**Hand-over: tin wind-up walking robot**

I visited a dealer in nostalgic toys. He wants a tin clockwork robot in the manner of the 1950s, one that walks and throws sparks. His buyers are adult collectors who play with it on a table and then stand it on a shelf. He expects to sell 30,000 a year.

**What it must do**
- It is wound by hand, with a key that stays on its right side. It has no battery.
- It seems to stride as it goes, and sparks show through the front of its chest.
- One full winding on a smooth table gives at least 0.8 m of travel and 8 seconds of walking.
- It never runs faster than 250 mm/s, even when it is old and has nothing left to spark with.
- The arms can be posed by hand and stay where they are put.
- It stands by itself on a 10° slope, facing up or down, with its arms hanging.

**Size and mass**
- 140 mm tall, within 2 mm, to line up with the robots he already sells.
- At most 105 mm wide over the key, and 60 mm deep with the arms hanging.
- Aim for 100 g. The limit is 130 g.

**Handling**
- People keep turning the key when it is fully wound: allow 0.34 N·m.
- Allow a 10 N downward push on the key while the body is held.
- Allow a 20 N push down on the head, with no visible dent.
- No screw heads may show.

It lives indoors, in dry rooms. It has nothing to mate with, and the owner will do no maintenance.

## Design

**What the brief asks of the motor**

Sizes are in mm; heights are from the floor. A rolling disc of 18 covers π × 18 = 56.5 per turn. So 0.8 m needs 14.2 turns, and 250 mm/s allows 265 rpm. Sparks need a fast wheel, walking a slow one, and both must run from one spring. The handling loads size the key, its arbor and the waist.

**Main choices**

| Question | Chosen | Alternative | Why it loses |
|---|---|---|---|
| Gait | Two discs carry the robot; crank pins on them swing the feet | The feet carry it in turn | The feet start 20.7 from the middle. With the centre of mass 50 up, the body must lean atan(20.7/50) = 22°, and the head swings about 50 |
| Speed | Flyweights rubbing in a drum | Flint drag alone | A spent flint leaves little but walking to hold the spring back |
| | | Escapement | It stops the spark wheel at every tick |
| Body | Front and rear pressings | Left and right pressings | The draw grows from 24 to 30, and the seam crosses face and window |
| Key | Turns back as the robot walks | Key stands still | It needs a toothed spring barrel and a separate click, for something the brief doesn't ask |

**Rolling, but seeming to stride**

The crank axle is 9 high and 11.9 ahead of the middle. Pins at 5.5 radius, 180° apart, pass through the feet. Each heel slides on a fixed rod 25 behind the axle, so each foot rocks about 13° each way. At the bottom of its stroke the toe reaches about 1 below the disc and lifts that side: the robot waddles. Two trailing wheels, 22 behind the middle, keep it from falling backward.

A square on each end of the axle keys the hubs, and a square spigot keys each hub to its disc. A disc can therefore only sit at quarter turns: the fitter sees at a glance that the pins are opposed, and they stay so.

**One spring, ninety to one**

The spring is a strip of 0.2 × 9.525 × 730. Wound 7 turns it gives E·I·θ/L = 206,000 × 0.00635 × 44/730 = 79 N·mm. The 50-tooth main wheel drives the 10-tooth crank pinion, a step-up of 5. A second branch adds 40:8 and 36:10, which makes 90 at the spark wheel. At 180 rpm on the cranks, the spark wheel turns at about 3,250 rpm and its 10 mm grit band runs at 1.7 m/s.

| Load at 180 rpm | At the main wheel |
|---|---|
| Flint, at a friction taken as 0.5: 0.08 N × 0.5 × 5 mm × 90 | 18 N·mm |
| Governor, two flyweights: 2 × 0.19 N·mm × 90 | 34 N·mm |
| Walking (estimate) | 6 N·mm |
| Left of 79 for friction in spring and train | 21 N·mm |

The governor's drag rises with the square of speed, so it does most when the spring is fresh. The flint leaf is preloaded by 8.8 and still by 6.4 when 2.4 of flint has worn away. Its force so falls only from 0.08 to 0.06 N.

A spring ratchet on the hub has two fingers that ride out of six windows in the main wheel during winding, and push on them during the run. The tight coil is the only winding stop.

**Getting key loads into a tin body**

- Overwinding puts 340/(0.208 × 2³) = 204 MPa of shear in the 2 mm square arbor.
- A 10 N push at the key's far end acts 43.6 from the hub. Across the corners that is 436/0.94, about 460 MPa, so the arbor is C45, to be hardened to a yield point of at least 1.5 × 460 = 690 MPa.
- With the body held, the same push puts 10 × 54.6 = 546 N·mm on the waist. The waist plate is 0.6 thick where the covers are 0.22. Four belly tabs, 26 apart from side to side, sit beside the motor's tangs. The two on the pulled side share about 546/26 = 21 N.

The motor plates reach from the leg box up into the chest, so one pair of plates holds every shaft. The spark wheel lies level with the window sill.

**Pieces and processes at 30,000 a year**

| Pieces | Material | Process, and what it asks |
|---|---|---|
| Body shells, arms, feet, head band, ear caps | Tinplate (DC01), 0.22 | Drawn and trimmed; open toward the die, tabs on the rim |
| Leg box, bottom plate, soles | The same | Cut and folded in a die |
| Arm and ear plates | The same | Stamped flat |
| Waist plate, motor plates, key bow | Half-hard strip (S355), 0.6, 0.46 and 1 | Stamped; waist plate and bow need wider bends |
| Crank hubs and pins, rods, posts, shafts | C10C | Cold headed; all but the shafts have ends upset or pinched after fitting |
| Crank axle; arbor | 23MnB4; C45 | Headed; sawn from square wire; both hardened |
| Spring hub, axle pinion, spark wheel | Zinc | Die-cast |
| Second wheel, trailing wheels; third wheel, governor drum | Acetal; PA6 | Moulded |
| Main wheel, flyweights | Brass C260 | Stamped |
| Flint cup | Brass C260 | Cold headed; crimped on the flint |
| Mainspring; ratchet, flint leaf | Spring steel | Coiled; cut and bent |
| Crank discs, arbor washer, flint bridge | DC01 | Stamped |
| Window pane | PET | Die cut |

Bought parts are the tubular shoulder rivets, plain and wave washers, leaf rivets, emery band and a 2 × 4 toy flint. There are no cables.

**Arms that stay put**

A wave washer, squeezed into a 0.7 gap by the shoulder rivet, gives an estimated 100 N·mm of friction. A 4.6 g arm needs about 1 N·mm. A hanging arm reaches down to 37 above the floor and the turning key up to 33.4, so they never meet.

**Closing it without screws**

1. Press wheels and pinions on their shafts; stack main wheel, ratchet and washer on the spring hub and stake them.
2. Fit pane and arms to the front shell; add rear shell, head band and ears.
3. Build the motor on its left plate, mainspring last; close the right plate and pinch the heel rod.
4. Stake the waist plate on the motor, set the body on it and fold its six tabs.
5. Close the leg box, then fit trailing wheels, cranks, feet and key.

Spring and ratchet are oiled through holes in the motor plates before the leg box closes. Flint and governor drum stay dry. The flint can't be replaced without opening tabs. How many windings it lasts must still be measured, and the dealer must then be asked whether that is enough.

**Check against the brief**

| Target | Verdict |
|---|---|
| 140 tall, within 2 | Met: 139.2 |
| 105 wide, 60 deep | Met: 94.5 over the key; about 54 over chest and heels at full stroke |
| 100 g aim, 130 g limit | Aim missed, limit met: estimated at 115 g, to be weighed. Saving 15 g would mean thinner tin, which the head can't spare: does the dealer accept 115 g, and a little more for the stronger waist? |
| 0.8 m, 8 s | To be tested: almost 4 working key turns give 19 crank turns, 19 × 56.5 = 1.07 m, in about 11 s |
| 250 mm/s | To be tested: about 170 mm/s fresh; 230 rpm without a flint would be 217 mm/s |
| Stride, visible sparks | Stride met: each foot swings 2 × 5.5 = 11 fore and aft, opposite to the other; sparks to be tested |
| Posable arms | To be tested: an estimated 100 N·mm of friction, where about 1 is needed |
| 10° slope | To be tested: facing down, a centre of mass over the middle may be 11.9/tan 10° = 67 high; friction in the train must keep the discs from rolling |
| 0.34 N·m on the key | To be tested: hardened to 690 MPa, the arbor yields in shear at about 0.58 × 690 = 400 MPa, against its 204, but the crimped bow and the hold of both spring ends must be proved |
| 10 N on the key | Margin missed: the waist may start to yield locally at about this load, without the usual margin of 1.5. Before release for tooling, belly tabs and waist plate must be made stronger, until a test shows that yield starts at 10 × 1.5 = 15 N or more. The model doesn't have this change yet: it still has the weaker tabs and plate |
| 20 N on the head | To be tested: local yield may start at 8 to 12 N, with an estimated set of under 0.01 at 20 N |
| Key stays on the right; no screws, no battery | Met |
| No maintenance | To be tested: oiled once, at assembly; the sparks end when the flint is spent |
| Dry indoor rooms | Met: all steel pieces made for it are tinned, painted, plated or blackened |

Two habits of the motor remain. The key turns while the robot walks. And the user should hold the discs while winding; if not, a regrip of 0.4 s loses up to 0.4 × 36/60, about a quarter of a turn.

design.py (build123d, millimetres) builds the pieces and their assembly, and ends with product, the parts list, where each made piece names the folder of its shop programs. Its other words: bodies: what moves as one, the first standing still; joins: how the copies of a body hold; joints: a tree, each at 0 in the pose drawn; stops: copies that meet at the end of a range; loops: pins that close a linkage; couples: gears, screws, belts and cables; rolls: how it runs on the floor; springs: their two ends; order: each copy with the way it comes from, and how far; show: about six seconds of the product at work; set: formed after fitting; along: threaded on before the wire is fixed; bends: pressed aside as the other moves; yearly: how many are made in a year; spec: the ratings, loads, sizes and flows of such a product. Part 1 of 2:

FILE: design.py
"""Tinplate clockwork robot with crank feet and chest sparks. Its own right side is -x, its front -y."""
import functools
import math

from build123d import *


# ---- Sheet and tabs
TIN = 0.22  # tinplate of all covers
TIN_BEND = 0.25  # inside radius of its folds
TAB_W = 2.8
TAB_T = 0.2
TAB_ROOT = 0.3  # how far such a tab is rooted in its wall
TAB_TIP = 2.0  # the end that is folded over
SLOT_L, SLOT_W = 3.2, 0.7
HALF_HARD_BEND = 0.8  # inside radius of the key's straps and the waist plate's tabs, in thicknesses

# ---- Head and torso. Rows: height, half width, depth from the seam, half width of the flat front,
# depth of the flat side, fall of the row toward the front, fullness of the flank
SHELL_ROWS = [
    (33.5, 22.8, 15.35, 15.7, 7.2, 0, 0.55),
    (39, 24, 15.35, 15.7, 7.2, 0, 0.55),
    (50, 26.6, 17.5, 15.7, 6.5, 0, 0.45),
    (62, 28.6, 19.85, 14.8, 6, 0, 0.35),
    (73, 29.5, 22, 14.5, 6, 0, 0.3),
    (80, 29.7, 23.35, 14.5, 6.5, 0, 0.3),
    (84, 29.7, 24.1, 14.5, 7.5, 0, 0.3),
    (88, 29.7, 24, 13.8, 7.5, 0, 0.35),
    (92.5, 29.7, 22.7, 12, 7, 0, 0.42),
    (96.5, 29, 21, 10, 6, 0, 0.48),
    (99.5, 27.4, 19.7, 8.5, 5, 0, 0.52),
    (101.5, 25, 19, 7, 4.5, 0, 0.55),
    (103, 22.4, 18.6, 6, 4.5, 0, 0.55),
    (105, 20.7, 18.3, 5, 4.2, 0, 0.55),
    (108, 20, 18.2, 4.5, 4, 0, 0.55),
    (113, 20, 18.2, 4.5, 4, 0.3, 0.55),
    (120, 20, 18.2, 4.5, 4, 1.4, 0.55),
    (126, 20, 18.2, 4.5, 4, 2.6, 0.55),
    (130.5, 20, 18, 4.5, 4, 3.2, 0.55),
    (132.2, 19.3, 17.2, 4.4, 3.9, 3.4, 0.55),
    (133.3, 18, 16, 4.2, 3.8, 3.5, 0.55),
    (133.9, 16.4, 14.7, 4, 3.7, 3.6, 0.55),
    (134.8, 15.5, 14, 3.8, 3.6, 3.6, 0.55),
    (136, 14.9, 13.4, 3.6, 3.5, 3.6, 0.55),
    (136.8, 13.4, 12, 3.3, 3.4, 3.2, 0.55),
    (137.2, 10.4, 9.2, 2.8, 3.3, 1.7, 0.55),
    (137.3, 5.5, 5, 2, 3.2, 0, 0.55),
]  # the back repeats the front's depths
CROWN_Z, HEAD_X = SHELL_ROWS[-1][0], SHELL_ROWS[-10][1]
BELLY_Y = SHELL_ROWS[0][2]  # below the waist the front runs straight down
SHOULDER_X = max(row[1] for row in SHELL_ROWS)
SHELL_STEPS = 3  # sections from row to row
SHELL_RUN = 8  # the drawn wall runs this far past the seam before it is trimmed
FRONT_LAP, REAR_LAP, LAP_GAP = 1.2, 0.8, 0.05  # the rear shell laps over the front one
SEAM_TAB_Z = 70  # one tab on each side tucks into the front shell
SEAM_TAB_OUT, SEAM_TAB_IN = 1.0, 1.5
WAIST_TAB_Y, WAIST_TAB_W, WAIST_SLOT = 5, 4, (1.3, 4.4)  # a tab on each flank of the front shell folds under the waist plate
BELLY_TAB_X, BELLY_TAB_W, BELLY_TAB_PLAY = 13, 5, 0.1  # two tabs of each shell do so beside the motor's tangs, and take the key's load there
WINDOW_Z, WINDOW_W, WINDOW_H, WINDOW_R = 72, 24, 18.6, 1
RELIEF, RELIEF_W = 0.45, 3.8  # the notches in which the window's tabs fold
PANE_T, PANE_LAP, PANE_SLOT = 0.25, 2.8, (1, 3.4)

# ---- Head band and ears
BAND_W, BAND_LIP, BAND_EDGE_R, BAND_END_Z, BAND_SEAT_Z = 6, 1.2, 0.8, 108, (131, 133.3)
BAND_X = HEAD_X + 1.6
BAND_CORNERS = [(BAND_X, 134, 4.4), (17.6, 135.2, 1), (15.9, 138.4, 2.6), (0, 139.3, 60)]  # x, z, radius
BAND_CLINCH = (0.3, 0.5)  # straight and radius: at the crown a tab on each lip curls up inside its shell, which ties the two together
BAND_FORK_PLAY = 0.2  # the slot of each leg is open below, and hidden by the ear plate
EAR_Z, EAR_D, EAR_H, EAR_R = 121, 13.4, 3.3, 1.3
EAR_DISH_D, EAR_DISH, EAR_PIP_D, EAR_PIP_H = 8.6, 0.3, 5.4, 0.8
EAR_STRAP_W, EAR_STRAP_L = 5, 25.4
EAR_TAB_PITCH, EAR_TAB_W, EAR_TAB_OUT, EAR_TAB_TIP = 17, 2.2, 0.3, 1.3
EAR_CLAW, EAR_RUN = 18, 2.2  # degrees that each of the cap's two tabs spans, and the wall drawn for them

# ---- Arms. Rows: distance below the pivot, front edge, rear edge, height of the pressing
ARM_ROWS = [
    (1, -7.2, 12.4, 9.3),
    (6.5, -5.4, 12.6, 9.2),
    (11, -2.2, 12.6, 8.7),
    (14.5, -0.8, 12.8, 8.1),
    (20.5, -0.6, 13, 8),
    (27, -3, 11.8, 7.8),
    (33.5, -5.6, 9.4, 7.6),
    (39, -8.4, 7.8, 8),
    (44, -10.2, 6, 8),
]
ARM_TOP, HAND_END = 9.8, 7.5  # the two round ends
HAND_LEAN = 0.25  # the hand's end keeps on forward by this slope
ARM_SKIRT, ARM_FULL, ARM_RUN = 3.6, 0.62, 2.9
ARM_TABS = (30, 36)  # on the front and the rear edge; two more at the tips
SHOULDER = (-5.5, 89)  # y, z
ARM_RIGHT_SWING, ARM_LEFT_SWING = 0, 47
WAVE_GAP = 0.7  # the wave washer's room between torso and arm
RIVET_D, RIVET_WALL, RIVET_HEAD, RIVET_ROLL, RIVET_HOLE = 3, 0.5, 4.5, 4.2, 3.1  # DIN 7340
M3_WASHER = (3.2, 7, 0.5)
RIVET_GRIP = 2 * (M3_WASHER[2] + TIN) + WAVE_GAP

# ---- Waist plate, leg box and bottom plate
WAIST_Z = 38.5  # top of the leg box
WAIST_T = 0.6  # it carries the body on the motor
WAIST_TOP = WAIST_Z + WAIST_T
WAIST_X, WAIST_Y, WAIST_R, WAIST_RIM, WAIST_BEND = 25.5, 16.9, 9, 1.9, 1.1
WAIST_RIM_FROM = 18.5  # the rim stands only beyond this x
WAIST_OPENING = (20.4, 22.8)  # for the motor
BUCKLE_W, BUCKLE_H = 3.8, 3.3  # the tab in the middle of the waist
LEG_X, LEG_Y, LEG_NOTCH_X, LEG_NOTCH_Z = 17, 16.25, 12.2, 20.3
LEG_LIP_X, LEG_LIP_H, LEG_BEND, LEG_SEAM, LEG_TAB_X = 12.8, 2, 0.4, 0.1, 4.6
KEY_ARCH_W = 4  # an arch in each side of the leg box; the arbor passes through the right one
TAIL_SLOT_W = 0.9  # the motor plates' tails pass through the back of the leg box
BOTTOM_Z, LIP_H, LIP_R, LIP_GAP = 2.2, 1.7, 1.1, 0.05
FLOOR_Z = BOTTOM_Z + TIN

# ---- Cranks and feet
DISC_D, DISC_T, DISC_X = 18, 0.91, 18
AXLE = (-11.9, DISC_D / 2)  # y, z
AXLE_D, AXLE_HOLE, AXLE_BODY_D = 1.6, 1.7, 2.4
AXLE_SQUARE, AXLE_SQUARE_R, AXLE_SQUARE_L, SQUARE_PLAY = 1.2, 0.15, 1.5, 0.04  # the squares on its ends set the cranks opposite
ROD_COLLAR, ROD_PINCH = (3, 0.8), (1.5, 2.3)  # of heel rod and trailing axle
HUB_D, HUB_L, HUB_HEAD = 4.8, 1.6, (4, 0.35)
SPIGOT, SPIGOT_R, SPIGOT_PLAY = 2.8, 0.5, 0.04  # square like the hub's bore, so that the hub fits its disc rightly any way round
THROW, CRANK_ANGLE = 5.5, -26  # the right pin's angle from straight back
PIN_D, PIN_HOLE, PIN_COLLAR, PIN_HEAD, PIN_END_X = 2, 2.15, (3.4, 1.6), (3, 0.5), 38.6
PINCH_L, PINCH_W = 2.5, 2.6
FOOT_X, FOOT_W = 20.7, 15.2
TOE, HEEL, FOOT_TOP, FOOT_RIM = 4.6, 36, 8, 3.3  # from the crank pin
TOE_R, HEEL_R, FOOT_EDGE_R = 5.6, 1.6, 1
FOOT_TABS = (5, 28)
HEEL_ROD, HEEL_ROD_X = (13.1, 11.3), 24  # guides both heels
HEEL_SLOT_W, HEEL_SLOT_UP = 1.9, HEEL_ROD[1] - AXLE[1]
TRAIL_D, TRAIL_W, TRAIL_X, TRAIL_SLEEVE, TRAIL_BORE = 9, 1.8, 8.5, 3.8, 1.85  # trailing wheels
TRAIL = (22, TRAIL_D / 2)
TAIL_Z, TAIL_KNEE_Y, TAIL_R = (4.3, 10), 17.5, 2.3  # the tail of a motor plate passes over the bottom plate's lip

# ---- Key
ARBOR, KEY_X, KEY_ANGLE = 2, -42.2, -57  # square wire; where the bow begins; the bow's lean
BOW_T, BOW_SPAN, BOW_L, BOW_MID, BOW_NECK = 1, 22, 12.4, 10.4, 5.6
BOW_STRAPS = (-1, 1, -1)  # the side of the arbor on which each strap passes
BOW_SLITS, BOW_SLIT_W, BOW_SLIT_L, BOW_RAMP = (3.1, 7.6), 1, 6.4, 55

# ---- Clockwork
PRESS = 0.04  # interference of press fits
LEAD_IN = 0.3
FLOAT = 0.12  # end play on each side
PLATE_T, PLATE_X, PLATE_Y, TOWER_Y, TOWER_Z, TOWER_R = 0.46, 8.9, 15.8, 11.2, (59, 45), 3.5  # the tower's front and rear
TOWER_WINDOWS = [((-6.3, 47), 7), ((5.3, 46.5), 5.5)]  # inside the torso, they lighten the plate
OIL_HOLE_D, OIL_HOLE_R = 2, 7  # two holes above the arbor, inside the leg box, through which spring and ratchet are oiled
TANG_W, TANG_HEAD, TANG_PLAY, PLATE_TANGS = 3, (4, 0.6), 0.1, (-8, 8)
TOP_TANG_Y, TOP_TANG_W, TOP_TANG_HEAD, TOP_TANG_SLOT = 13.7, 1.6, (2.6, 0.6), (0.66, 1.8)  # staked in the waist plate
POST_D, POST_END, POST_HEAD = 2.4, 1.6, (2.4, 0.4)
SHAFT_D, PIVOT_D, PIVOT_HOLE, PIVOT_L = 1.5, 1.1, 1.2, 1.3
SHAFT_COLLAR = (2.3, 0.8)  # every wheel is pressed up to it; the spark wheel's shaft lies the other way round
MAIN_MODULE, FINE_MODULE, SHIFT, ADDENDUM, BACKLASH = 0.6, 0.5, 0.4, 0.9, 0.1
CLOSER = 0.05  # shafts stand this much closer than their pitch circles: the teeth push them apart through their play
MAIN_TEETH, PINION_TEETH, SECOND_TEETH, THIRD_TEETH, FINE_TEETH = 50, 10, 40, 36, 8
MAIN_T, MAIN_PLAY = 0.76, 0.1
CROSSING_D, CROSSING_R = 3.4, 11  # twelve holes lighten the main wheel
WHEEL_T, SECOND_X, SECOND_BOSS_D, PINION_FROM, FINE_L = 1, 4.2, 3.2, 5, 2.6
JOURNAL_D, JOURNAL_HOLE, JOURNAL_L = 4.1, 4.2, 2.2
DRUM_D, DRUM_L, DRUM_FLANGE, STEM_D = 7.6, 10.3, (13, 0.8), 8
SEAT_D, SEAT_FLATS, SEAT_R, SEAT_HEAD = 6.6, 5, 0.7, (6.6, 0.3)  # the main wheel's seat, the ratchet's square, and its staked end
DRUM_SLIT_W, DRUM_SLIT_R, DRUM_SLIT_SIDE = 1.5, 2.2, 0.4
SPRING_T, SPRING_W, SPRING_R, SPRING_STEP, SPRING_HALF_TURNS, SPRING_BEND = 0.2, 9.525, 4.1, 0.4, 25, 0.9  # 3/8 inch strip
EYE_GAP, EYE_TUCK = 0.04, 120  # the eye's end is tucked under its own first turn, so that overwinding only draws it tighter
RATCHET_T, RATCHET_D, RATCHET_WEB, RATCHET_ARM = 0.25, 24, 8, 3.5
BACKING_D, BACKING_T = 21, 0.46  # the arbor washer reaches under the roots of both fingers, which so work as short struts
FINGER_R, FINGER_W, FINGER_FROM, FINGER_L, FINGER_RISE, FINGER_BEND = 6.6, 3.6, -7, 6, 9, 2
FINGER_PRELOAD = 2.5  # degrees: 0.26 mm at the shoulders, in a pack that is staked to a fixed length
TONGUE_W, TONGUE_L = 2, 2.6  # drops 0.4 into a window, until the finger's shoulders lie on the wheel
RATCHET_WINDOWS, WINDOW_L, WINDOW_PLAY = 6, 3.6, 0.2
GRIT_D, GRIT_T, GRIT_W = 10, 0.5, 3
FLY_PIVOT_R, FLY_PIN_D, FLY_HOLE, FLY_BOSS = 3.3, 1.4, 1.5, (2.2, 1.1)  # the spark wheel's two pins, on which the flyweights swing
FLY_T, FLY_D, FLY_GAP, FLY_LEAD, FLY_PLAY = 1.52, 12.2, 1, 55, 0.15  # a half disc; its straight edge lies FLY_LEAD degrees ahead of its pivot
FLY_PAD_D, FLY_PAD_LAG, FLY_SWING = 3, 60, 6  # the pad rubs this far behind the pivot; degrees from the shaft to the drum
BRAKE_BORE, BRAKE_WALL, BRAKE_H, BRAKE_DRAFT, BRAKE_BOSS = 13, 0.9, 6.5, 0.06, (2.2, 4.4)  # the governor's drum; bore and outside of its boss
PEG_D, PEG_HEAD, PEG_R, PEG_ANGLES = 1.6, (2.4, 0.5), 4.6, (225, 315)
FLINT_D, FLINT_L, FLINT_RISE = 2, 4, 10
CUP_D, CUP_L, CUP_FLOOR, CUP_STUD, CUP_HEAD, CUP_BORE = 3.6, 2.4, 0.8, 1.4, (2.6, 0.3), 2.1  # 2.4 of the flint stand free to wear
CRIMP_L, CRIMP_BORE = 1, 1.93  # the cup's mouth, closed on the flint
LEAF_T, LEAF_W, LEAF_L, LEAF_EYE, LEAF_BASE, LEAF_BEND = 0.1, 1.6, 21, 4, (8, 4.4), 1
LEAF_PRELOAD = 24  # degrees: 8.8 mm and 0.08 N at a new flint, 0.06 N at a spent one
BRIDGE_H, LEAF_RIVET_D, LEAF_RIVET_PITCH = 6, 1.2, 4.2


def polar(centre, distance, degrees):
    return (centre[0] + distance * math.cos(math.radians(degrees)), centre[1] + distance * math.sin(math.radians(degrees)))


def bearing(a, b):
    return math.degrees(math.atan2(b[1] - a[1], b[0] - a[0]))


MAIN_CENTRES = MAIN_MODULE * (MAIN_TEETH + PINION_TEETH) / 2 - CLOSER
KEY = (0, AXLE[1] + math.sqrt(MAIN_CENTRES**2 - AXLE[0] ** 2))
SECOND = polar(KEY, MAIN_CENTRES, 93)
THIRD = polar(SECOND, FINE_MODULE * (SECOND_TEETH + FINE_TEETH) / 2 - CLOSER, 85)
SPARK = polar(THIRD, FINE_MODULE * (THIRD_TEETH + PINION_TEETH) / 2 - CLOSER, 108)
THIRD_X = GRIT_W / 2 + SHAFT_COLLAR[1]
SPRING_POST = (12.5, 34.5)
POSTS = [(0, 5.1), SPRING_POST, (-12.5, 34.5), (-9.7, 56.7)]
LEAF_TIP = polar(SPARK, GRIT_D / 2 + FLINT_L + CUP_FLOOR + LEAF_T / 2, FLINT_RISE)
LEAF_KNEE = polar(LEAF_TIP, LEAF_L, FLINT_RISE - 90)
LEAF_FOOT = polar(polar(LEAF_KNEE, LEAF_BEND, FLINT_RISE + 180), LEAF_BEND, 0)
LEAF_NECK = 1  # straight between the leaf's bend and its base
BRIDGE = (LEAF_FOOT[0] + (LEAF_T + PLATE_T) / 2, LEAF_FOOT[1] - LEAF_NECK - LEAF_BASE[1] / 2)
INSIDE = PLATE_X - FLOAT  # where turning parts end
UP = (Align.CENTER, Align.CENTER, Align.MIN)


# ---------------------------------------------------------------- shared features
def ribbon(moves, thick, start=(0, 0), heading=0):
    """The edge view of a bent strip. moves: lengths and (angle, radius) along its middle."""
    sides, point = ([], []), start
    for move in moves:
        if isinstance(move, tuple):
            angle, radius = move
            hand = math.copysign(90, angle)
            centre = polar(point, radius, heading + hand)
            steps = [(polar(centre, radius, heading - hand + angle * k / 2), heading + angle * k / 2) for k in range(3)]
        else:
            steps = [(point, heading), (polar(point, move, heading), heading)]
        for edges, across in zip(sides, (90, -90)):
            spots = [polar(p, thick / 2, h + across) for p, h in steps]
            edges.append(Edge.make_three_point_arc(*spots) if len(spots) == 3 else Edge.make_line(*spots))
        point, heading = steps[-1]
    ends = [Edge.make_line(sides[0][k] @ at, sides[1][k] @ at) for k, at in ((0, 0), (-1, 1))]
    return Face(Wire(sides[0] + sides[1] + ends))


def developed(moves):
    return sum(abs(math.radians(m[0])) * m[1] if isinstance(m, tuple) else m for m in moves)


def tab(root, along, toward, moves, closed, width=TAB_W, thick=TAB_T, sunk=TAB_ROOT):
    """A round-ended tab that leaves root; positive bends turn it toward 'toward'. Until it is closed it is straight."""
    moves = moves if closed else [developed(moves)]
    plane = Plane(root, x_dir=along, z_dir=Vector(along).cross(Vector(toward)))
    heading = sum(m[0] for m in moves if isinstance(m, tuple))
    profile = ribbon([sunk + moves[0], *moves[1:]], thick, (-sunk, 0))
    strip = Solid.extrude(profile.translate((0, 0, -width / 2)), (0, 0, width))
    way = Vector(*polar((0, 0), 1, heading))
    across = [e for e in strip.edges() if abs(e.length - thick) < 1e-4 and tuple(e.center())[:2] != (-sunk, 0)]
    corners = sorted(across, key=lambda e: e.center().dot(way))[-2:]
    return plane.location * strip.fillet(min(0.45 * width, 0.9 * moves[-1]), corners)


def smooth(rows, steps):
    """More rows between the given ones, on curves that pass through them and never overshoot."""
    spans = [math.dist(a[:3], b[:3]) for a, b in zip(rows, rows[1:])]
    rates = [[(v - u) / h for u, v in zip(a, b)] for a, b, h in zip(rows, rows[1:], spans)]
    slopes = [rates[0], *([2 * p * q / (p + q) if p * q > 0 else 0 for p, q in zip(a, b)] for a, b in zip(rates, rates[1:])), rates[-1]]
    out = []
    for k, h in enumerate(spans):
        for t in (i / steps for i in range(steps)):
            out.append([(1 + 2 * t) * (1 - t) ** 2 * a + t * (1 - t) ** 2 * h * p + t * t * (3 - 2 * t) * b + t * t * (t - 1) * h * q
                        for a, b, p, q in zip(rows[k], rows[k + 1], slopes[k], slopes[k + 1])])
    return out + [list(rows[-1])]


def inset(line, by):
    """The points of an open line, moved to its left."""
    ways = [bearing(line[max(k - 1, 0)], line[min(k + 1, len(line) - 1)]) for k in range(len(line))]
    return [polar(point, by, way + 90) for point, way in zip(line, ways)]


def turned(profile):
    """A solid of revolution about z from (radius, z) corners."""
    with BuildPart() as part:
        with BuildSketch(Plane.XZ):
            Polygon(*profile, align=None)
        revolve(axis=Axis.Z)
    return part.part


def tail(d, head):
    """Length of a plain end of diameter d that is upset to this (diameter, height)."""
    return head[1] * (head[0] / d) ** 2


def teeth(module, count, shift):
    """Involute spur teeth of 20 degrees; one tooth points along x."""
    pitch, pressure = module * count / 2, math.radians(20)
    base, tip, root = pitch * math.cos(pressure), pitch + module * (ADDENDUM + shift), pitch - module * (1.25 - shift)
    involute = lambda a: math.tan(a) - a
    at_pitch = (module * (math.pi / 2 + 2 * shift * math.tan(pressure)) - BACKLASH * (0.7 if shift < 0 else 0.3)) / (2 * pitch)
    half = lambda r: math.degrees(at_pitch + involute(pressure) - involute(math.acos(min(base / r, 1))))
    low, edges, o = max(base, root), [], (0, 0)
    for k in range(count):
        a, step = 360 * k / count, 360 / count
        for side in (-1, 1):
            edges.append(Edge.make_three_point_arc(*(polar(o, r, a + side * half(r)) for r in (low, 0.55 * low + 0.45 * tip, tip))))
            if root < base:
                edges.append(Edge.make_line(*(polar(o, r, a + side * half(r)) for r in (root, base))))
        edges.append(Edge.make_three_point_arc(*(polar(o, tip, a + s * half(tip)) for s in (-1, 0, 1))))
        edges.append(Edge.make_three_point_arc(*(polar(o, root, b) for b in (a + half(root), a + step / 2, a + step - half(root)))))
    return Face(Wire(edges))


def press_bore(d, start, end):
    """The bore that is pressed on a shaft of d, with a lead-in where the shaft enters."""
    r = (d - PRESS) / 2
    return turned([(0, start), (r + LEAD_IN / 2, start), (r, start + math.copysign(LEAD_IN, end - start)), (r, end), (0, end)])


def ring(bore, outside, thick):
    with BuildPart() as part:
        Cylinder(outside / 2, thick, align=UP)
        Cylinder(bore / 2, thick, align=UP, mode=Mode.SUBTRACT)
    return part.part


# ---------------------------------------------------------------- head and torso
SHELL_FINE = smooth(SHELL_ROWS, SHELL_STEPS)
REAR_INSET = -TIN - LAP_GAP


def shell_lines(by):
    """The side's outline (x, z) and the front's (depth, z), 'by' under the front shell's outer face."""
    side = inset([(r[1], r[0]) for r in SHELL_FINE], by)
    front = inset([(r[2], r[0] - r[5]) for r in SHELL_FINE], by)
    for k, z in ((0, SHELL_ROWS[0][0] - by), (-1, CROWN_Z - by)):
        side[k], front[k] = (side[k][0], z), (front[k][0], z)
    return side, front


def wall_at(line, z):
    """The point of such an outline at height z, and the way up along it."""
    a, b = next((a, b) for a, b in zip(line, line[1:]) if a[1] <= z <= b[1])
    return a[0] + (b[0] - a[0]) * (z - a[1]) / (b[1] - a[1]), Vector(b[0] - a[0], b[1] - a[1]).normalized()


@functools.cache
def shell_form(by):
    """Head and torso as one solid, from the front to past the seam; lofted from row to row."""
    sections, run = [], SHELL_RUN + by
    for (x, z), (depth, front_z), (_, _, _, flat, skirt, _, full) in zip(*shell_lines(by), SHELL_FINE):
        right, left = ([(s * x, -skirt, z), (s * x, -skirt - 0.55 * (depth - skirt), z), (s * (flat + full * (x - flat)), -depth, front_z), (s * flat, -depth, front_z)]
                       for s in (-1, 1))
        sections.append(Wire([Edge.make_line((x, run, z), (-x, run, z)), Edge.make_line((-x, run, z), right[0]), Edge.make_bezier(*right),
                              Edge.make_line(right[3], left[3]), Edge.make_bezier(*left[::-1]), Edge.make_line(left[0], (x, run, z))]))
    zones = [Shell.make_loft(sections[k:k + SHELL_STEPS + 1]) for k in range(0, len(sections) - 1, SHELL_STEPS)]
    return Solid(Shell([face for zone in zones for face in zone.faces()] + [Face(sections[0]), Face(sections[-1])])).fix()


@functools.cache
def shell_half(by, lap):
    with BuildPart() as half:
        add(shell_form(by))
        add(shell_form(by + TIN), mode=Mode.SUBTRACT)
        with Locations((0, lap, WAIST_TOP)):
            Box(3 * SHOULDER_X, 2 * SHOULDER_X, CROWN_Z, align=(Align.CENTER, Align.MAX, Align.MIN), mode=Mode.INTERSECT)
    return half.part


def side_frame(by, z, s):
    """Middle of a shell's side wall at height z: x, the way up along it, the way in."""
    x, up = wall_at(shell_lines(by + TIN / 2)[0], z)
    return s * x, Vector(s * up.X, 0, up.Y), Vector(-s * up.Y, 0, up.X)


def flank_tabs(closed):
    tabs = []
    for s in (-1, 1):
        x, up, inward = side_frame(0, WAIST_TOP, s)
        turn = math.degrees(math.acos(abs(up.X)))
        drop = (WAIST_T + TAB_T / 2 - TIN * (1 - abs(up.X))) / up.Z
        tabs.append(tab((x, -WAIST_TAB_Y, WAIST_TOP), -up, inward, [drop, (turn, TIN), TAB_TIP], closed, WAIST_TAB_W))
    return tabs


def belly_tabs(by, closed):
    fold = [WAIST_T + TAB_T / 2 - TIN, (90, TIN), TAB_TIP]
    return [tab((s * BELLY_TAB_X, by + TIN / 2 - BELLY_Y, WAIST_TOP), (0, 0, -1), (0, 1, 0), fold, closed, BELLY_TAB_W) for s in (-1, 1)]


def window_plane():
    """On the outer face in the middle of the window; its z points out, its y up."""
    front = shell_lines(0)[1]
    (low, _), (high, _) = (wall_at(front, WINDOW_Z + s * WINDOW_H / 2) for s in (-1, 1))
    return Plane((0, -(low + high) / 2, WINDOW_Z), x_dir=(1, 0, 0), z_dir=(0, -WINDOW_H, low - high))


PANE_TAB = [0.1, (90, TIN), TIN / 2 + PANE_T + TAB_T / 2 - 2 * TIN + 0.05, (90, TIN), 1.6]
PANE_TABS = [(size / 2 + RELIEF, 90 * k) for k, size in enumerate(2 * (WINDOW_W, WINDOW_H))]  # how far from the middle, which way
SEAM_SLOT_Y = -REAR_LAP - SEAM_TAB_OUT - SLOT_W / 2
EAR_SLOT_Y = -REAR_LAP - EAR_TAB_OUT - TIN
CROWN_SLOT_Y = TIN + LAP_GAP - (BAND_W + SLOT_W) / 2  # the band's tab bears on its edge


def crown_slot():
    with BuildSketch() as slot:
        with Locations((0, CROWN_SLOT_Y)):
            RectangleRounded(SLOT_L, SLOT_W, 0.2)
    return Plane.XY.offset(CROWN_Z) * slot.sketch


def make_front_shell(closed=True):
    """Face and chest in one pressing. Here and below, closed=False gives the piece before its tabs or ends are set."""
    window, slot = window_plane(), crown_slot()
    with BuildPart() as shell:
        add(shell_half(0, FRONT_LAP))
        with BuildSketch(window):
            RectangleRounded(WINDOW_W, WINDOW_H, WINDOW_R)
            Rectangle(WINDOW_W + 2 * RELIEF, RELIEF_W)
            Rectangle(RELIEF_W, WINDOW_H + 2 * RELIEF)
        extrude(amount=2, both=True, mode=Mode.SUBTRACT)
        with BuildSketch(Plane.YZ):
            with Locations(SHOULDER):
                Circle(RIVET_HOLE / 2)
            with Locations((SEAM_SLOT_Y, SEAM_TAB_Z)):
                RectangleRounded(SLOT_W, SLOT_L + 0.4, 0.2)
        extrude(amount=SHOULDER_X + 2, both=True, mode=Mode.SUBTRACT)
        extrude(slot, amount=2, both=True, mode=Mode.SUBTRACT)
        for far, way in PANE_TABS:  # four tabs fold back through the pane and clamp it
            add(window.location * tab((*polar((0, 0), far, way), -TIN / 2), (*polar((0, 0), -1, way), 0), (0, 0, -1), PANE_TAB, closed))
        add(flank_tabs(closed) + belly_tabs(0, closed))
    return shell.part


def seam_tabs(closed):
    """The rear shell's tabs along the seam. Two tuck into the front shell; four turn out and fold over band and ear plates."""
    tabs, head = [], HEAD_X - REAR_INSET - TIN / 2
    tuck = [SEAM_TAB_OUT, (90, TIN), SEAM_TAB_IN]
    hook = [EAR_TAB_OUT, (90, TIN), BAND_X - head + TAB_T / 2 - TIN, (90, TIN), EAR_TAB_TIP]
    for s in (-1, 1):
        x, _, inward = side_frame(REAR_INSET, SEAM_TAB_Z, s)
        tabs.append(tab((x, REAR_LAP, SEAM_TAB_Z), (0, 1, 0), inward, tuck, closed))
        for z in (EAR_Z - EAR_TAB_PITCH / 2, EAR_Z + EAR_TAB_PITCH / 2):
            tabs.append(tab((s * head, REAR_LAP, z), (0, 1, 0), (s, 0, 0), hook, closed, EAR_TAB_W))
    return tabs


def make_rear_shell(closed=True):
    slot = crown_slot()
    with BuildPart() as shell:
        add(shell_half(REAR_INSET, REAR_LAP))
        extrude(slot, amount=2, both=True, mode=Mode.SUBTRACT)
        add(seam_tabs(closed) + belly_tabs(REAR_INSET, closed))
    return shell.part


def make_window_pane():
    with BuildPart() as pane:
        with BuildSketch():
            RectangleRounded(WINDOW_W + 2 * PANE_LAP, WINDOW_H + 2 * PANE_LAP, 1.5)
            with Locations(*[Location(polar((0, 0), far - 0.2, way), way) for far, way in PANE_TABS]):
                RectangleRounded(*PANE_SLOT, 0.4, mode=Mode.SUBTRACT)
        extrude(amount=PANE_T)
    return pane.part


def band_outline(by, bottom):
    corners = [(BAND_X, bottom), *(c[:2] for c in BAND_CORNERS)]
    with BuildSketch() as outline:
        Polygon(*corners, *[(-x, z) for x, z in corners[-2::-1]], align=None)
        for x, z, radius in BAND_CORNERS:
            fillet([v for v in outline.vertices() if math.dist((abs(v.X), v.Y), (x, z)) < 1e-6], radius)
        if by:
            offset(amount=-by, kind=Kind.INTERSECTION)
    return outline.sketch


@functools.cache
def band_form(by):
    """The solid that the band is pressed over."""
    bottom = BAND_END_Z - 4 - 2 * by
    with BuildPart() as form:
        extrude(Plane.XZ * band_outline(by, bottom), amount=BAND_W / 2 - by, both=True)
        rims = [e for e in form.edges() if abs(e.center().Y) > 1 and e.center().Z > bottom + 2]
        fillet(rims, BAND_EDGE_R - by)
    return form.part


BAND_LIPS = ((-1, 0), (1, REAR_INSET))  # front and rear, each with its shell
BAND_FORK_Z = EAR_Z + (EAR_TAB_PITCH + EAR_TAB_W) / 2 + BAND_FORK_PLAY


def band_opening(by):
    """What is trimmed from a lip. It reaches down to its shell, and rests on it, over the crown and at both top corners of the head."""
    seat = [point for point, row in zip(shell_lines(by)[0], SHELL_FINE) if BAND_SEAT_Z[0] <= row[0] <= BAND_SEAT_Z[1]]
    with BuildSketch() as opening:
        with BuildLine():
            Spline(*seat)
            Polyline(seat[-1], (seat[-1][0] + BAND_LIP, seat[-1][1] + BAND_LIP), (BAND_X, CROWN_Z), (BAND_X, seat[0][1]), seat[0])
        seats = make_face(mode=Mode.PRIVATE)
        add(band_outline(BAND_LIP, BAND_END_Z - 8))
        add([seats, seats.mirror(Plane.YZ)], mode=Mode.SUBTRACT)
        with Locations((0, CROWN_Z - by)):
            Rectangle(2 * BAND_X, BAND_W, align=(Align.CENTER, Align.MIN), mode=Mode.SUBTRACT)
    return opening.sketch


def band_fork():
    """The slot of a leg, in y and z: it flares at the leg's end, and slides down over both ear tabs."""
    with BuildSketch() as fork:
        with Locations((EAR_SLOT_Y, BAND_FORK_Z)):
            RectangleRounded(SLOT_W, BAND_FORK_Z - BAND_END_Z + 2, 0.2, align=(Align.CENTER, Align.MAX))
        with Locations((EAR_SLOT_Y, BAND_END_Z)):
            RegularPolygon(SLOT_W / 2 + LEAD_IN, 4)
    return fork.sketch


def make_head_band(closed=True):
    """A shallow channel that covers the head's seam from ear to ear."""
    openings, fork = [Plane.XZ * band_opening(by) for _, by in BAND_LIPS], Plane.YZ * band_fork()
    clinch = [TIN + BAND_CLINCH[0], (180, BAND_CLINCH[1]), BAND_CLINCH[0]]
    with BuildPart() as band:
        add(band_form(0))
        add(band_form(TIN), mode=Mode.SUBTRACT)
        for (s, _), opening in zip(BAND_LIPS, openings):
            extrude(opening, amount=BAND_W, dir=(0, s, 0), mode=Mode.SUBTRACT)
        split(bisect_by=Plane.XY.offset(BAND_END_Z), keep=Keep.TOP)
        extrude(fork, amount=BAND_X + 1, both=True, mode=Mode.SUBTRACT)
        for s, by in BAND_LIPS:
            add(tab((0, s * (BAND_W - TIN) / 2, CROWN_Z - by), (0, 0, -1), (0, s, 0), clinch, closed, TAB_W, TIN, 0))
    return band.part


def make_ear_plate():
    with BuildPart() as plate:
        with BuildSketch() as outline:
            Circle(EAR_D / 2 - TIN - 0.1)
            SlotOverall(EAR_STRAP_L, EAR_STRAP_W, rotation=90)
            fillet([v for v in outline.vertices() if 1 < abs(v.Y) < EAR_D / 2], 0.3)
            with Locations((EAR_SLOT_Y, 0)), GridLocations(0, EAR_TAB_PITCH, 1, 2):
                RectangleRounded(SLOT_W, EAR_TAB_W + 0.4, 0.2, mode=Mode.SUBTRACT)
        extrude(amount=TIN)
    return plate.part


@functools.cache
def ear_form(by):
    """A cup with a dished face and a pip in its middle."""
    top, r = EAR_H - by, EAR_D / 2 - by
    with BuildPart() as form:
        with BuildSketch(Plane.XZ):
            with BuildLine():
                Polyline((0, top + EAR_PIP_H), (0, -EAR_RUN - by), (r, -EAR_RUN - by), (r, EAR_H - EAR_R))
                RadiusArc((r, EAR_H - EAR_R), (EAR_D / 2 - EAR_R, top), by - EAR_R)
                Spline((EAR_D / 2 - EAR_R, top), ((EAR_DISH_D + EAR_PIP_D) / 4, top - EAR_DISH), tangents=[(-1, 0), (-1, 0)])
                Spline(((EAR_DISH_D + EAR_PIP_D) / 4, top - EAR_DISH), (0, top + EAR_PIP_H), tangents=[(-1, 0), (-1, 0)])
            make_face()
        revolve(axis=Axis.Z)
    return form.part


def ear_tabs(closed):
    claw = [TIN / 2, (-90, TIN), 1.4]
    profile = Plane.XZ * ribbon(claw if closed else [developed(claw)], TIN, ((EAR_D - TIN) / 2, 0), -90)
    return [Solid.revolve(Rot(0, 0, turn - EAR_CLAW / 2) * profile, EAR_CLAW, Axis.Z) for turn in (90, 270)]


def make_ear_cap(closed=True):
    with BuildPart() as cap:
        add(ear_form(0))
        add(ear_form(TIN), mode=Mode.SUBTRACT)
        split(bisect_by=Plane.XY, keep=Keep.TOP)
        add(ear_tabs(closed))
    return cap.part


# ---------------------------------------------------------------- arms
def arm_rows(by):
    """The arm's rows with both round ends, 'by' under its outer face."""
    rows = smooth(ARM_ROWS, 3)
    near = [(rows[max(k - 1, 0)], rows[min(k + 1, len(rows) - 1)]) for k in range(len(rows))]
    thick = lambda k, i: by * math.hypot(1, (near[k][1][i] - near[k][0][i]) / (near[k][1][0] - near[k][0][0]))
    rows = [(r[0], r[1] + thick(k, 1), r[2] - thick(k, 2), r[3] - thick(k, 3)) for k, r in enumerate(rows)]

    def end(row, depth, lean):
        s, front, rear, high = row
        turns = [math.radians(a) for a in range(10, 81, 10)]
        return [(s + depth * math.sin(t) / math.sin(turns[-1]), *((front + rear) / 2 - lean * depth * math.sin(t) + w * (rear - front) / 2 * math.cos(t) for w in (-1, 1)),
                 ARM_SKIRT + (high - ARM_SKIRT) * math.cos(t)) for t in turns]

    return end(rows[0], by - ARM_TOP, 0)[::-1] + rows + end(rows[-1], HAND_END - by, HAND_LEAN)


@functools.cache
def arm_form(by):
    sections, low = [], -ARM_RUN - by
    for s, front, rear, high in arm_rows(by):
        mid, rise, reach = (front + rear) / 2, ARM_SKIRT + ARM_FULL * (high - ARM_SKIRT), ARM_FULL * (rear - front) / 2
        sections.append(Wire([
            Edge.make_line((s, rear, low), (s, front, low)),
            Edge.make_line((s, front, low), (s, front, ARM_SKIRT)),
            Edge.make_bezier((s, front, ARM_SKIRT), (s, front, rise), (s, mid - reach, high), (s, mid, high)),
            Edge.make_bezier((s, mid, high), (s, mid + reach, high), (s, rear, rise), (s, rear, ARM_SKIRT)),
            Edge.make_line((s, rear, ARM_SKIRT), (s, rear, low))]))
    return Solid.make_loft(sections)


def arm_tab_places():
    """Where the arm's four tabs leave its rim, and the way in from each."""
    rows = arm_rows(TIN / 2)
    places = [((r[0], (r[1] + r[2]) / 2), way) for r, way in ((rows[0], 0), (rows[-1], 180))]
    for s, column, turn in zip(ARM_TABS, (1, 2), (90, -90)):
        y, way = wall_at([(r[column], r[0]) for r in rows], s)
        places.append(((s, y), math.degrees(math.atan2(way.X, way.Y)) + turn))
    return places


def arm_tabs(closed):
    fold = [TAB_T / 2, (90, TIN), EAR_TAB_TIP]
    return [tab((*place, 0), (0, 0, -1), (*polar((0, 0), 1, way), 0), fold, closed, EAR_TAB_W) for place, way in arm_tab_places()]


def make_arm_left(closed=True):
    with BuildPart() as arm:
        add(arm_form(0))
        add(arm_form(TIN), mode=Mode.SUBTRACT)
        split(bisect_by=Plane.XY, keep=Keep.TOP)
        add(arm_tabs(closed))
    return arm.part


def make_arm_right(closed=True):
    with BuildPart() as arm:
        add(make_arm_left(closed))
        mirror(about=Plane.XY, mode=Mode.REPLACE)
    return arm.part


def make_arm_plate():
    """Closes either arm, and turns on the shoulder rivet."""
    rim = section(arm_form(0), Plane.XY)
    with BuildPart() as plate:
        with BuildSketch():
            add(rim)
            Circle(RIVET_HOLE / 2, mode=Mode.SUBTRACT)
            with Locations(*[Location(place, way) for place, way in arm_tab_places()]):
                RectangleRounded(SLOT_W, EAR_TAB_W + 0.4, 0.15, mode=Mode.SUBTRACT)
        extrude(amount=TIN)
    return plate.part


def make_shoulder_rivet():
    """Tubular rivet as set: its flange lies on z = 0."""
    bore, low = RIVET_D / 2 - RIVET_WALL, -RIVET_GRIP - RIVET_WALL
    return turned([(bore, RIVET_WALL), (bore, low), (RIVET_ROLL / 2, low), (RIVET_ROLL / 2, -RIVET_GRIP), (RIVET_D / 2, -RIVET_GRIP),
                   (RIVET_D / 2, 0), (RIVET_HEAD / 2, 0), (RIVET_HEAD / 2, RIVET_WALL)])


# ---------------------------------------------------------------- waist and leg box
@functools.cache
def waist_form(by):
    """The tray that the waist plate is pressed in; it flares at front and rear, where the plate stays flat."""
    with BuildPart() as form:
        with BuildSketch(Plane.XY.offset(by)) as outline:
            RectangleRounded(2 * (WAIST_X - by), 2 * (WAIST_Y - by), WAIST_R - by)
            RectangleRounded(2 * (LEG_NOTCH_X - by), 2 * (WAIST_Y + 8 - by), 4 - by)
            fillet([v for v in outline.vertices() if abs(abs(v.X) - LEG_NOTCH_X + by) < 1e-6 and abs(v.Y) < WAIST_Y + 1], 3 + by)
        extrude(amount=WAIST_RIM + 2)
        fillet(form.faces().sort_by(Axis.Z)[0].edges(), WAIST_BEND - by)
    return form.part


WAIST_SLOTS = [(s * (side_frame(0, WAIST_TOP, 1)[0] - 0.3), -WAIST_TAB_Y) for s in (-1, 1)]
TOP_TANGS = [(s * (PLATE_X + PLATE_T / 2), y) for s in (-1, 1) for y in (-TOP_TANG_Y, TOP_TANG_Y)]
WAIST_EDGE = WAIST_Y - WAIST_BEND - 0.05  # of the flat front and rear
BELLY_NOTCH = (BELLY_TAB_W + 0.4, 3)
BELLY_NOTCHES = [(s * BELLY_TAB_X, side * (BELLY_Y - by - TIN - BELLY_TAB_PLAY + BELLY_NOTCH[1] / 2)) for s in (-1, 1) for by, side in ((0, -1), (REAR_INSET, 1))]


def waist_buckles(closed):
    bend = HALF_HARD_BEND * WAIST_T
    buckle = [LEG_Y - bend - WAIST_EDGE, (90, bend + WAIST_T / 2), BUCKLE_H - bend - WAIST_T]
    return [tab((0, s * WAIST_EDGE, WAIST_T / 2), (0, s, 0), (0, 0, 1), buckle, closed, BUCKLE_W, WAIST_T, 0) for s in (-1, 1)]


def make_waist_plate(closed=True):
    with BuildPart() as plate:
        add(waist_form(0))
        add(waist_form(WAIST_T), mode=Mode.SUBTRACT)
        split(bisect_by=Plane.XY.offset(WAIST_RIM), keep=Keep.BOTTOM)
        with BuildSketch():
            with GridLocations(0, 2 * WAIST_EDGE + 12, 1, 2):
                Rectangle(2 * WAIST_RIM_FROM, 12)
            RectangleRounded(*WAIST_OPENING, 1)
            with Locations(*WAIST_SLOTS):
                RectangleRounded(*WAIST_SLOT, 0.3)
            with Locations(*BELLY_NOTCHES):
                RectangleRounded(*BELLY_NOTCH, 0.2)
            with Locations(*TOP_TANGS):
                RectangleRounded(*TOP_TANG_SLOT, 0.15)
        extrude(amount=WAIST_RIM, mode=Mode.SUBTRACT)
        add(waist_buckles(closed))
    return plate.part


LEG_FOOT_Z = FLOOR_Z + TIN_BEND + 0.05
LEG_TAB = [LEG_FOOT_Z - BOTTOM_Z + TIN / 2 - TIN, (90, TIN), TAB_TIP]


def make_leg_half(closed=True):
    """Front wall and half of each side wall."""
    bend, side = LEG_BEND + TIN / 2, LEG_Y - LEG_SEAM / 2 - LEG_BEND - TIN
    top = WAIST_Z + LEG_LIP_H
    outline = [(LEG_NOTCH_X, LEG_FOOT_Z), (LEG_NOTCH_X, LEG_NOTCH_Z), (LEG_X + 1, LEG_NOTCH_Z), (LEG_X + 1, WAIST_Z), (LEG_LIP_X, WAIST_Z), (LEG_LIP_X, top)]
    with BuildPart() as leg:
        plan = ribbon([side, (90, bend), 2 * (LEG_X - LEG_BEND - TIN), (90, bend), side], TIN, (TIN / 2 - LEG_X, -LEG_SEAM / 2), -90)
        extrude(plan, amount=top, dir=(0, 0, 1))
        with BuildSketch(Plane.XZ) as front:
            Polygon(*outline, *[(-x, z) for x, z in outline[::-1]], align=None)
            fillet(front.vertices().group_by(Axis.Y)[-1], 1.6)
            fillet([v for v in front.vertices() if abs(v.X) < LEG_X and v.Y < top - 1.9], 0.3)
            with Locations((0, WAIST_Z + 0.75 * WAIST_T)):
                RectangleRounded(BUCKLE_W + 0.8, 2 * WAIST_T, 0.2, mode=Mode.SUBTRACT)
        extrude(amount=LEG_Y + 1, mode=Mode.INTERSECT)
        with BuildSketch(Plane.YZ):
            with Locations((0, KEY[1] - KEY_ARCH_W / 2)):
                SlotCenterToCenter(KEY_ARCH_W, KEY_ARCH_W, rotation=90)
        extrude(amount=LEG_X + 1, both=True, mode=Mode.SUBTRACT)
        add(tab((LEG_TAB_X, TIN / 2 - LEG_Y, LEG_FOOT_Z), (0, 0, -1), (0, 1, 0), LEG_TAB, closed, TAB_W, TIN, 0))
    return leg.part


def make_leg_back(closed=True):
    """The rear half: a leg half with two slots for the tails of the motor plates."""
    with BuildPart() as leg:
        add(make_leg_half(closed))
        with BuildSketch(Plane.XZ):
            with Locations((0, TAIL_Z[1] + SLOT_W)), GridLocations(2 * PLATE_X + PLATE_T, 0, 2, 1):
                SlotOverall(TAIL_Z[1], TAIL_SLOT_W, rotation=90, align=(Align.MAX, Align.CENTER))
        extrude(amount=LEG_Y + 1, mode=Mode.SUBTRACT)
    return leg.part


def lipped(length, width):
    """A strip along y, underside on z = 0, with a round-ended lip turned up at each end; length is between the lips."""
    bend, lip = TIN_BEND + TIN / 2, LIP_H - TIN_BEND - TIN
    with BuildPart() as strip:
        profile = ribbon([lip, (90, bend), length - 2 * TIN_BEND, (90, bend), lip], TIN, (-(length + TIN) / 2, LIP_H), -90)
        extrude(Plane.YZ * profile, amount=width / 2, both=True)
        fillet(strip.edges().filter_by(Axis.Y).group_by(Axis.Z)[-1], LIP_R)
    return strip.part


LEG_SLOT_FROM = LEG_Y - TIN - 0.25


def make_bottom_plate():
    with BuildPart() as plate:
        add(lipped(2 * (LEG_Y + LIP_GAP), 2 * LEG_NOTCH_X))
        with BuildSketch():
            with Locations(*[(s * (PLATE_X + PLATE_T / 2), y) for s in (-1, 1) for y in PLATE_TANGS]):
                RectangleRounded(PLATE_T + 2 * TANG_PLAY, TANG_W + 2 * TANG_PLAY, 0.12)
            with Locations(*[(s * LEG_TAB_X, -s * (LEG_SLOT_FROM + 1)) for s in (-1, 1)]):
                Rectangle(SLOT_L, 2)
        extrude(amount=TIN + TIN_BEND, mode=Mode.SUBTRACT)
    return plate.part


# ---------------------------------------------------------------- cranks and feet
def make_crank_disc():
    with BuildPart() as disc:
        with BuildSketch():
            Circle(DISC_D / 2)
            RectangleRounded(SPIGOT + SPIGOT_PLAY, SPIGOT + SPIGOT_PLAY, SPIGOT_R + SPIGOT_PLAY / 2, mode=Mode.SUBTRACT)
            with Locations((THROW, 0)):
                Circle(PIN_D / 2 + 0.025, mode=Mode.SUBTRACT)
        extrude(amount=DISC_T)
    return disc.part


AXLE_X = DISC_X + DISC_T + HUB_HEAD[1]
HUB_STOP = AXLE_X - AXLE_SQUARE_L - DISC_X  # where the axle's shoulder stops in the hub
HUB_SQUARE = AXLE_SQUARE + SQUARE_PLAY


def make_crank_hub(closed=True):
    """Its flange ends on z = 0; the square spigot keys it to the disc, over which its end is upset. Its bore is round on the axle's knurl, and square beyond."""
    spare = HUB_HEAD[1] * (math.pi * HUB_HEAD[0] ** 2 / 4 - HUB_SQUARE**2) / (SPIGOT**2 - (4 - math.pi) * SPIGOT_R**2 - HUB_SQUARE**2)
    with BuildPart() as hub:
        Cylinder(HUB_D / 2, HUB_L, align=(Align.CENTER, Align.CENTER, Align.MAX))
        fillet(hub.edges().sort_by(Axis.Z)[0], 0.3)
        with BuildSketch():
            RectangleRounded(SPIGOT, SPIGOT, SPIGOT_R)
        extrude(amount=DISC_T + (0 if closed else spare))
        if closed:
            with Locations((0, 0, DISC_T)):
                Cylinder(HUB_HEAD[0] / 2, HUB_HEAD[1], align=UP)
        add(press_bore(AXLE_D, -HUB_L, HUB_STOP), mode=Mode.SUBTRACT)
        with BuildSketch(Plane.XY.offset(HUB_STOP)):
            RectangleRounded(HUB_SQUARE, HUB_SQUARE, AXLE_SQUARE_R + SQUARE_PLAY)
        extrude(amount=HUB_D, mode=Mode.SUBTRACT)
    return hub.part


def pinched(d, length, width):
    """A wire's end pressed flat, from z = 0."""
    with BuildPart() as end:
        with BuildSketch():
            thick = (width - math.sqrt(width**2 - (1 - math.pi / 4) * math.pi * d**2)) / (2 - math.pi / 2)
            SlotOverall(width, thick, rotation=90)
        extrude(amount=length)
    return end.part


PIN_L = PIN_END_X - DISC_X - DISC_T


def pin_profile(closed):
    r, (collar, collar_l), (head, head_l) = PIN_D / 2, PIN_COLLAR, PIN_HEAD
    top = PIN_L - (PINCH_L if closed else 0)
    low = [(0, -DISC_T - head_l), (head / 2, -DISC_T - head_l), (head / 2, -DISC_T), (r, -DISC_T)] if closed else \
          [(0, -DISC_T - tail(PIN_D, PIN_HEAD)), (r, -DISC_T - tail(PIN_D, PIN_HEAD))]
    return [*low, (r, 0), (collar / 2, 0), (collar / 2, collar_l), (r, collar_l), (r, top), (0, top)]


def make_crank_pin(closed=True):
    """Its collar stands on the disc at z = 0."""
    with BuildPart() as pin:
        add(turned(pin_profile(closed)))
        if closed:
            with Locations((0, 0, PIN_L - PINCH_L)):
                add(pinched(PIN_D, PINCH_L, PINCH_W))
    return pin.part


def axle_profile():
    r, body, tip = AXLE_D / 2, AXLE_BODY_D / 2, AXLE_D / 2 - LEAD_IN
    return [(0, -AXLE_X), (tip, -AXLE_X), (r, LEAD_IN - AXLE_X), (r, -INSIDE), (body, -INSIDE), (body, PINION_FROM),
            (r, PINION_FROM), (r, AXLE_X - LEAD_IN), (tip, AXLE_X), (0, AXLE_X)]


def make_crank_axle():
    """Its thick middle runs against the right motor plate and stops the pinion. It is knurled under pinion and hubs, and both ends are square."""
    with BuildPart() as axle:
        add(turned(axle_profile()))
        for start in (-AXLE_X, AXLE_X - AXLE_SQUARE_L):
            with BuildSketch(Plane.XY.offset(start)):
                Circle(AXLE_D)
                RectangleRounded(AXLE_SQUARE, AXLE_SQUARE, AXLE_SQUARE_R, mode=Mode.SUBTRACT)
            extrude(amount=AXLE_SQUARE_L, mode=Mode.SUBTRACT)
    return axle.part

def rod_profile(start, end):
    """A cross rod whose collar lies on the right motor plate; with no start, the collar is its head."""
    r, collar, under = AXLE_D / 2, ROD_COLLAR[0] / 2, -PLATE_X - PLATE_T
    over = under - ROD_COLLAR[1]
    stub = [(0, start), (r - 0.2, start), (r, start + LEAD_IN), (r, over)] if start else [(0, over)]
    return [*stub, (collar, over), (collar, under), (r, under), (r, end - LEAD_IN), (r - 0.2, end), (0, end)]


def cross_rod(ends, closed):
    """It is pinched flat outside the left motor plate."""
    with BuildPart() as rod:
        add(turned(rod_profile(*ends)))
        if closed:
            with Locations((0, 0, PLATE_X + PLATE_T)):
                Cylinder(AXLE_D, ROD_PINCH[0], align=UP, mode=Mode.SUBTRACT)
                add(pinched(AXLE_D, *ROD_PINCH))
    return rod.part


HEEL_ROD_ENDS = (-HEEL_ROD_X, HEEL_ROD_X)
TRAIL_AXLE_ENDS = (None, PLATE_X + PLATE_T + ROD_PINCH[0] + 2 * LEAD_IN)


def make_heel_rod(closed=True):
    return cross_rod(HEEL_ROD_ENDS, closed)


def make_trailing_axle(closed=True):
    return cross_rod(TRAIL_AXLE_ENDS, closed)


@functools.cache
def foot_form(by):
    """Crank pin on the z axis, heel toward x, top toward y."""
    low = -FOOT_RIM - 4 - by
    with BuildPart() as form:
        with BuildSketch() as profile:
            Polygon((by - TOE, low), (HEEL - by, low), (HEEL - by, FOOT_TOP - by), (by - TOE, FOOT_TOP - by), align=None)
            toe, heel = profile.vertices().group_by(Axis.Y)[-1].sort_by(Axis.X)
            fillet(toe, TOE_R - by)
            fillet(profile.vertices().group_by(Axis.Y)[-1].sort_by(Axis.X)[-1], HEEL_R - by)
        extrude(amount=FOOT_W / 2 - by, both=True)
        fillet([e for e in form.edges() if abs(e.center().Z) > 1 and e.center().Y > low + 1], FOOT_EDGE_R - by)
    return form.part


HEEL_SLOT = (HEEL_ROD[0] - AXLE[0], 2 * THROW + HEEL_SLOT_W + 1)  # middle, length


def foot_tabs(closed):
    fold = [TIN / 2, (90, TIN), TAB_TIP]
    return [tab((x, -FOOT_RIM, s * (FOOT_W - TIN) / 2), (0, -1, 0), (0, 0, -s), fold, closed, TAB_W, TIN, 0) for x in FOOT_TABS for s in (-1, 1)]


def make_foot_left(closed=True):
    with BuildPart() as foot:
        add(foot_form(0))
        add(foot_form(TIN), mode=Mode.SUBTRACT)
        split(bisect_by=Plane.XZ.offset(FOOT_RIM), keep=Keep.BOTTOM)
        Cylinder(PIN_HOLE / 2, FOOT_W + 2, mode=Mode.SUBTRACT)
        with BuildSketch():
            with Locations((HEEL_SLOT[0], HEEL_SLOT_UP)):
                SlotOverall(HEEL_SLOT[1], HEEL_SLOT_W)
        extrude(amount=-FOOT_W, mode=Mode.SUBTRACT)
        add(foot_tabs(closed))
    return foot.part


def make_foot_right(closed=True):
    with BuildPart() as foot:
        add(make_foot_left(closed))
        mirror(about=Plane.XY, mode=Mode.REPLACE)
    return foot.part


SOLE_L = TOE + HEEL + 2 * TIN_BEND
SOLE_NOTCHES = [(s * FOOT_W / 2, x - (HEEL - TOE) / 2) for s in (-1, 1) for x in FOOT_TABS]


def make_sole():
    with BuildPart() as sole:
        add(lipped(SOLE_L, FOOT_W))
        with BuildSketch():
            with Locations(*SOLE_NOTCHES):
                RectangleRounded(4 * TIN, SLOT_L, 0.15)
        extrude(amount=TIN, mode=Mode.SUBTRACT)
    return sole.part


def make_trailing_wheel():
    """Runs between the tails of the motor plates; the sleeves of the two wheels meet in the middle."""
    inner, r = TRAIL_X - TRAIL_W, TRAIL_SLEEVE / 2
    return turned([(TRAIL_BORE / 2, 0.05 + LEAD_IN), (TRAIL_BORE / 2 + LEAD_IN, 0.05), (r - 0.08, 0.05), (r, inner), (TRAIL_D / 2 - 0.3, inner), (TRAIL_D / 2, inner + 0.3), (TRAIL_D / 2, TRAIL_X),
                   (r, TRAIL_X), (r, INSIDE), (TRAIL_BORE / 2 + LEAD_IN, INSIDE), (TRAIL_BORE / 2, INSIDE - LEAD_IN)])


# ---------------------------------------------------------------- key
BOW_RISE = (ARBOR + BOW_T - PRESS) / 2
ARBOR_FROM, ARBOR_TO = KEY_X - BOW_MID, PLATE_X + PLATE_T + 3


def make_arbor():
    with BuildPart() as arbor:
        with BuildSketch(Plane.XY.offset(ARBOR_FROM)):
            RectangleRounded(ARBOR, ARBOR, 0.2)
        extrude(amount=ARBOR_TO - ARBOR_FROM)
    return arbor.part


def bow_outline():
    """The arbor lies along x, the two lobes along y."""
    half = BOW_SPAN / 2
    with BuildSketch() as outline:
        with BuildLine():
            Polyline((0, 0), (0, BOW_NECK / 2 - 0.4), (0.4, BOW_NECK / 2))
            Spline((0.4, BOW_NECK / 2), (2.6, 4.2), (4.2, 8), (8.2, half), tangents=[(1, 0.1), (1, 0)])
            Spline((8.2, half), (BOW_L, 7.2), (11.2, 4), (BOW_MID, 2), tangents=[(1, 0), (0, -1)])
            Line((BOW_MID, 2), (BOW_MID, 0))
            mirror(about=Plane.XZ)
        make_face()
    return outline.sketch


def bow_strap(side, reach):
    """Edge view of the bow where a strap passes over (1) or under (-1) the arbor."""
    ramp, bend = math.radians(BOW_RAMP), (HALF_HARD_BEND + 0.5) * BOW_T
    slope = (BOW_RISE - 2 * bend * (1 - math.cos(ramp))) / math.sin(ramp)
    flat = reach - 0.35 * ARBOR - 2 * bend * math.sin(ramp) - slope * math.cos(ramp)
    up = [(side * BOW_RAMP, bend), slope, (-side * BOW_RAMP, bend)]
    return ribbon([flat, *up, 0.7 * ARBOR, *up[::-1], flat], BOW_T, (-reach, 0))


def make_key_bow():
    """Three straps, pressed up and down in turn, grip the flats of the arbor."""
    with BuildPart() as bow:
        for start, end, side in zip((-1, *BOW_SLITS), (*BOW_SLITS, BOW_L + 1), BOW_STRAPS):
            extrude(Plane.YZ.offset(start) * bow_strap(side, BOW_SPAN), amount=end - start, dir=(1, 0, 0))
        extrude(bow_outline(), amount=4, both=True, mode=Mode.INTERSECT)
        with BuildSketch():
            with Locations(*[(x, 0) for x in BOW_SLITS]):
                SlotOverall(BOW_SLIT_L, BOW_SLIT_W, rotation=90)
        extrude(amount=4, both=True, mode=Mode.SUBTRACT)
    return bow.part


# ---------------------------------------------------------------- clockwork
def tang(closed, through, width=TANG_W, head=TANG_HEAD):
    """A tang from y = 0 down through a sheet, its end spread by a staking punch."""
    with BuildSketch() as outline:
        spare = head[0] * head[1] / width
        Rectangle(width, through + (0 if closed else spare), align=(Align.CENTER, Align.MAX))
        if closed:
            with Locations((0, -through)):
                Rectangle(*head, align=(Align.CENTER, Align.MAX))
    return outline.sketch


def make_motor_plate(closed=True):
    """Drawn in the robot's y and z; both sides take the same plate."""
    top, end = SPARK[1] + TOWER_R, TRAIL[0] + TAIL_R
    eye = [(end, TRAIL[1] - TAIL_R), (end, TRAIL[1] + TAIL_R)]
    tail_outline = [(PLATE_Y, TAIL_Z[0]), (TAIL_KNEE_Y, TAIL_Z[0]), (TRAIL[0] - TAIL_R / 2, eye[0][1]), *eye, (PLATE_Y, TAIL_Z[1])]
    with BuildPart() as plate:
        with BuildSketch() as outline:
            Polygon((-PLATE_Y, FLOOR_Z), (PLATE_Y, FLOOR_Z), *tail_outline, (PLATE_Y, WAIST_Z), (TOWER_Y, WAIST_Z), (TOWER_Y, TOWER_Z[1]), (SPARK[0] + TOWER_R, top),
                    (SPARK[0] - TOWER_R, top), (-TOWER_Y, TOWER_Z[0]), (-TOWER_Y, WAIST_Z), (-PLATE_Y, WAIST_Z), align=None)
            fillet([v for v in outline.vertices() if v.Y > WAIST_Z + 1], 3)
            fillet([v for v in outline.vertices() if v.Y < WAIST_Z + 1 and v.X < PLATE_Y + 1], 0.3)
            fillet([v for v in outline.vertices() if v.X > PLATE_Y + 1], 2)
            with Locations(*[(y, FLOOR_Z) for y in PLATE_TANGS]):
                add(tang(closed, TIN))
            with Locations(*[Location((s * TOP_TANG_Y, WAIST_Z), 180) for s in (-1, 1)]):
                add(tang(closed, WAIST_T, TOP_TANG_W, TOP_TANG_HEAD))
            for places, hole in (([KEY], JOURNAL_HOLE), ([AXLE, HEEL_ROD, TRAIL], AXLE_HOLE), ([SECOND, THIRD, SPARK], PIVOT_HOLE), (POSTS, POST_END + 0.05),
                                 ([polar(SPARK, PEG_R, a) for a in PEG_ANGLES], PEG_D + 0.1), *[([place], hole) for place, hole in TOWER_WINDOWS]):
                with Locations(*places):
                    Circle(hole / 2, mode=Mode.SUBTRACT)
            with Locations(KEY), PolarLocations(OIL_HOLE_R, 2, 45, 180):
                Circle(OIL_HOLE_D / 2, mode=Mode.SUBTRACT)
            with Locations(BRIDGE):
                RectangleRounded(PLATE_T + TANG_PLAY, TANG_W + 2 * TANG_PLAY, 0.12, mode=Mode.SUBTRACT)
        extrude(amount=PLATE_T)
    return plate.part


def post_profile(closed):
    outside, r = PLATE_X + PLATE_T, POST_END / 2
    head = [(r, outside), (POST_HEAD[0] / 2, outside), (POST_HEAD[0] / 2, outside + POST_HEAD[1]), (0, outside + POST_HEAD[1])]
    plain = [(r, outside + tail(POST_END, POST_HEAD)), (0, outside + tail(POST_END, POST_HEAD))]
    half = [(POST_D / 2, PLATE_X), (r, PLATE_X), *(head if closed else plain)]
    return [(x, -z) for x, z in half[::-1]] + half


def make_frame_post(closed=True):
    return turned(post_profile(closed))
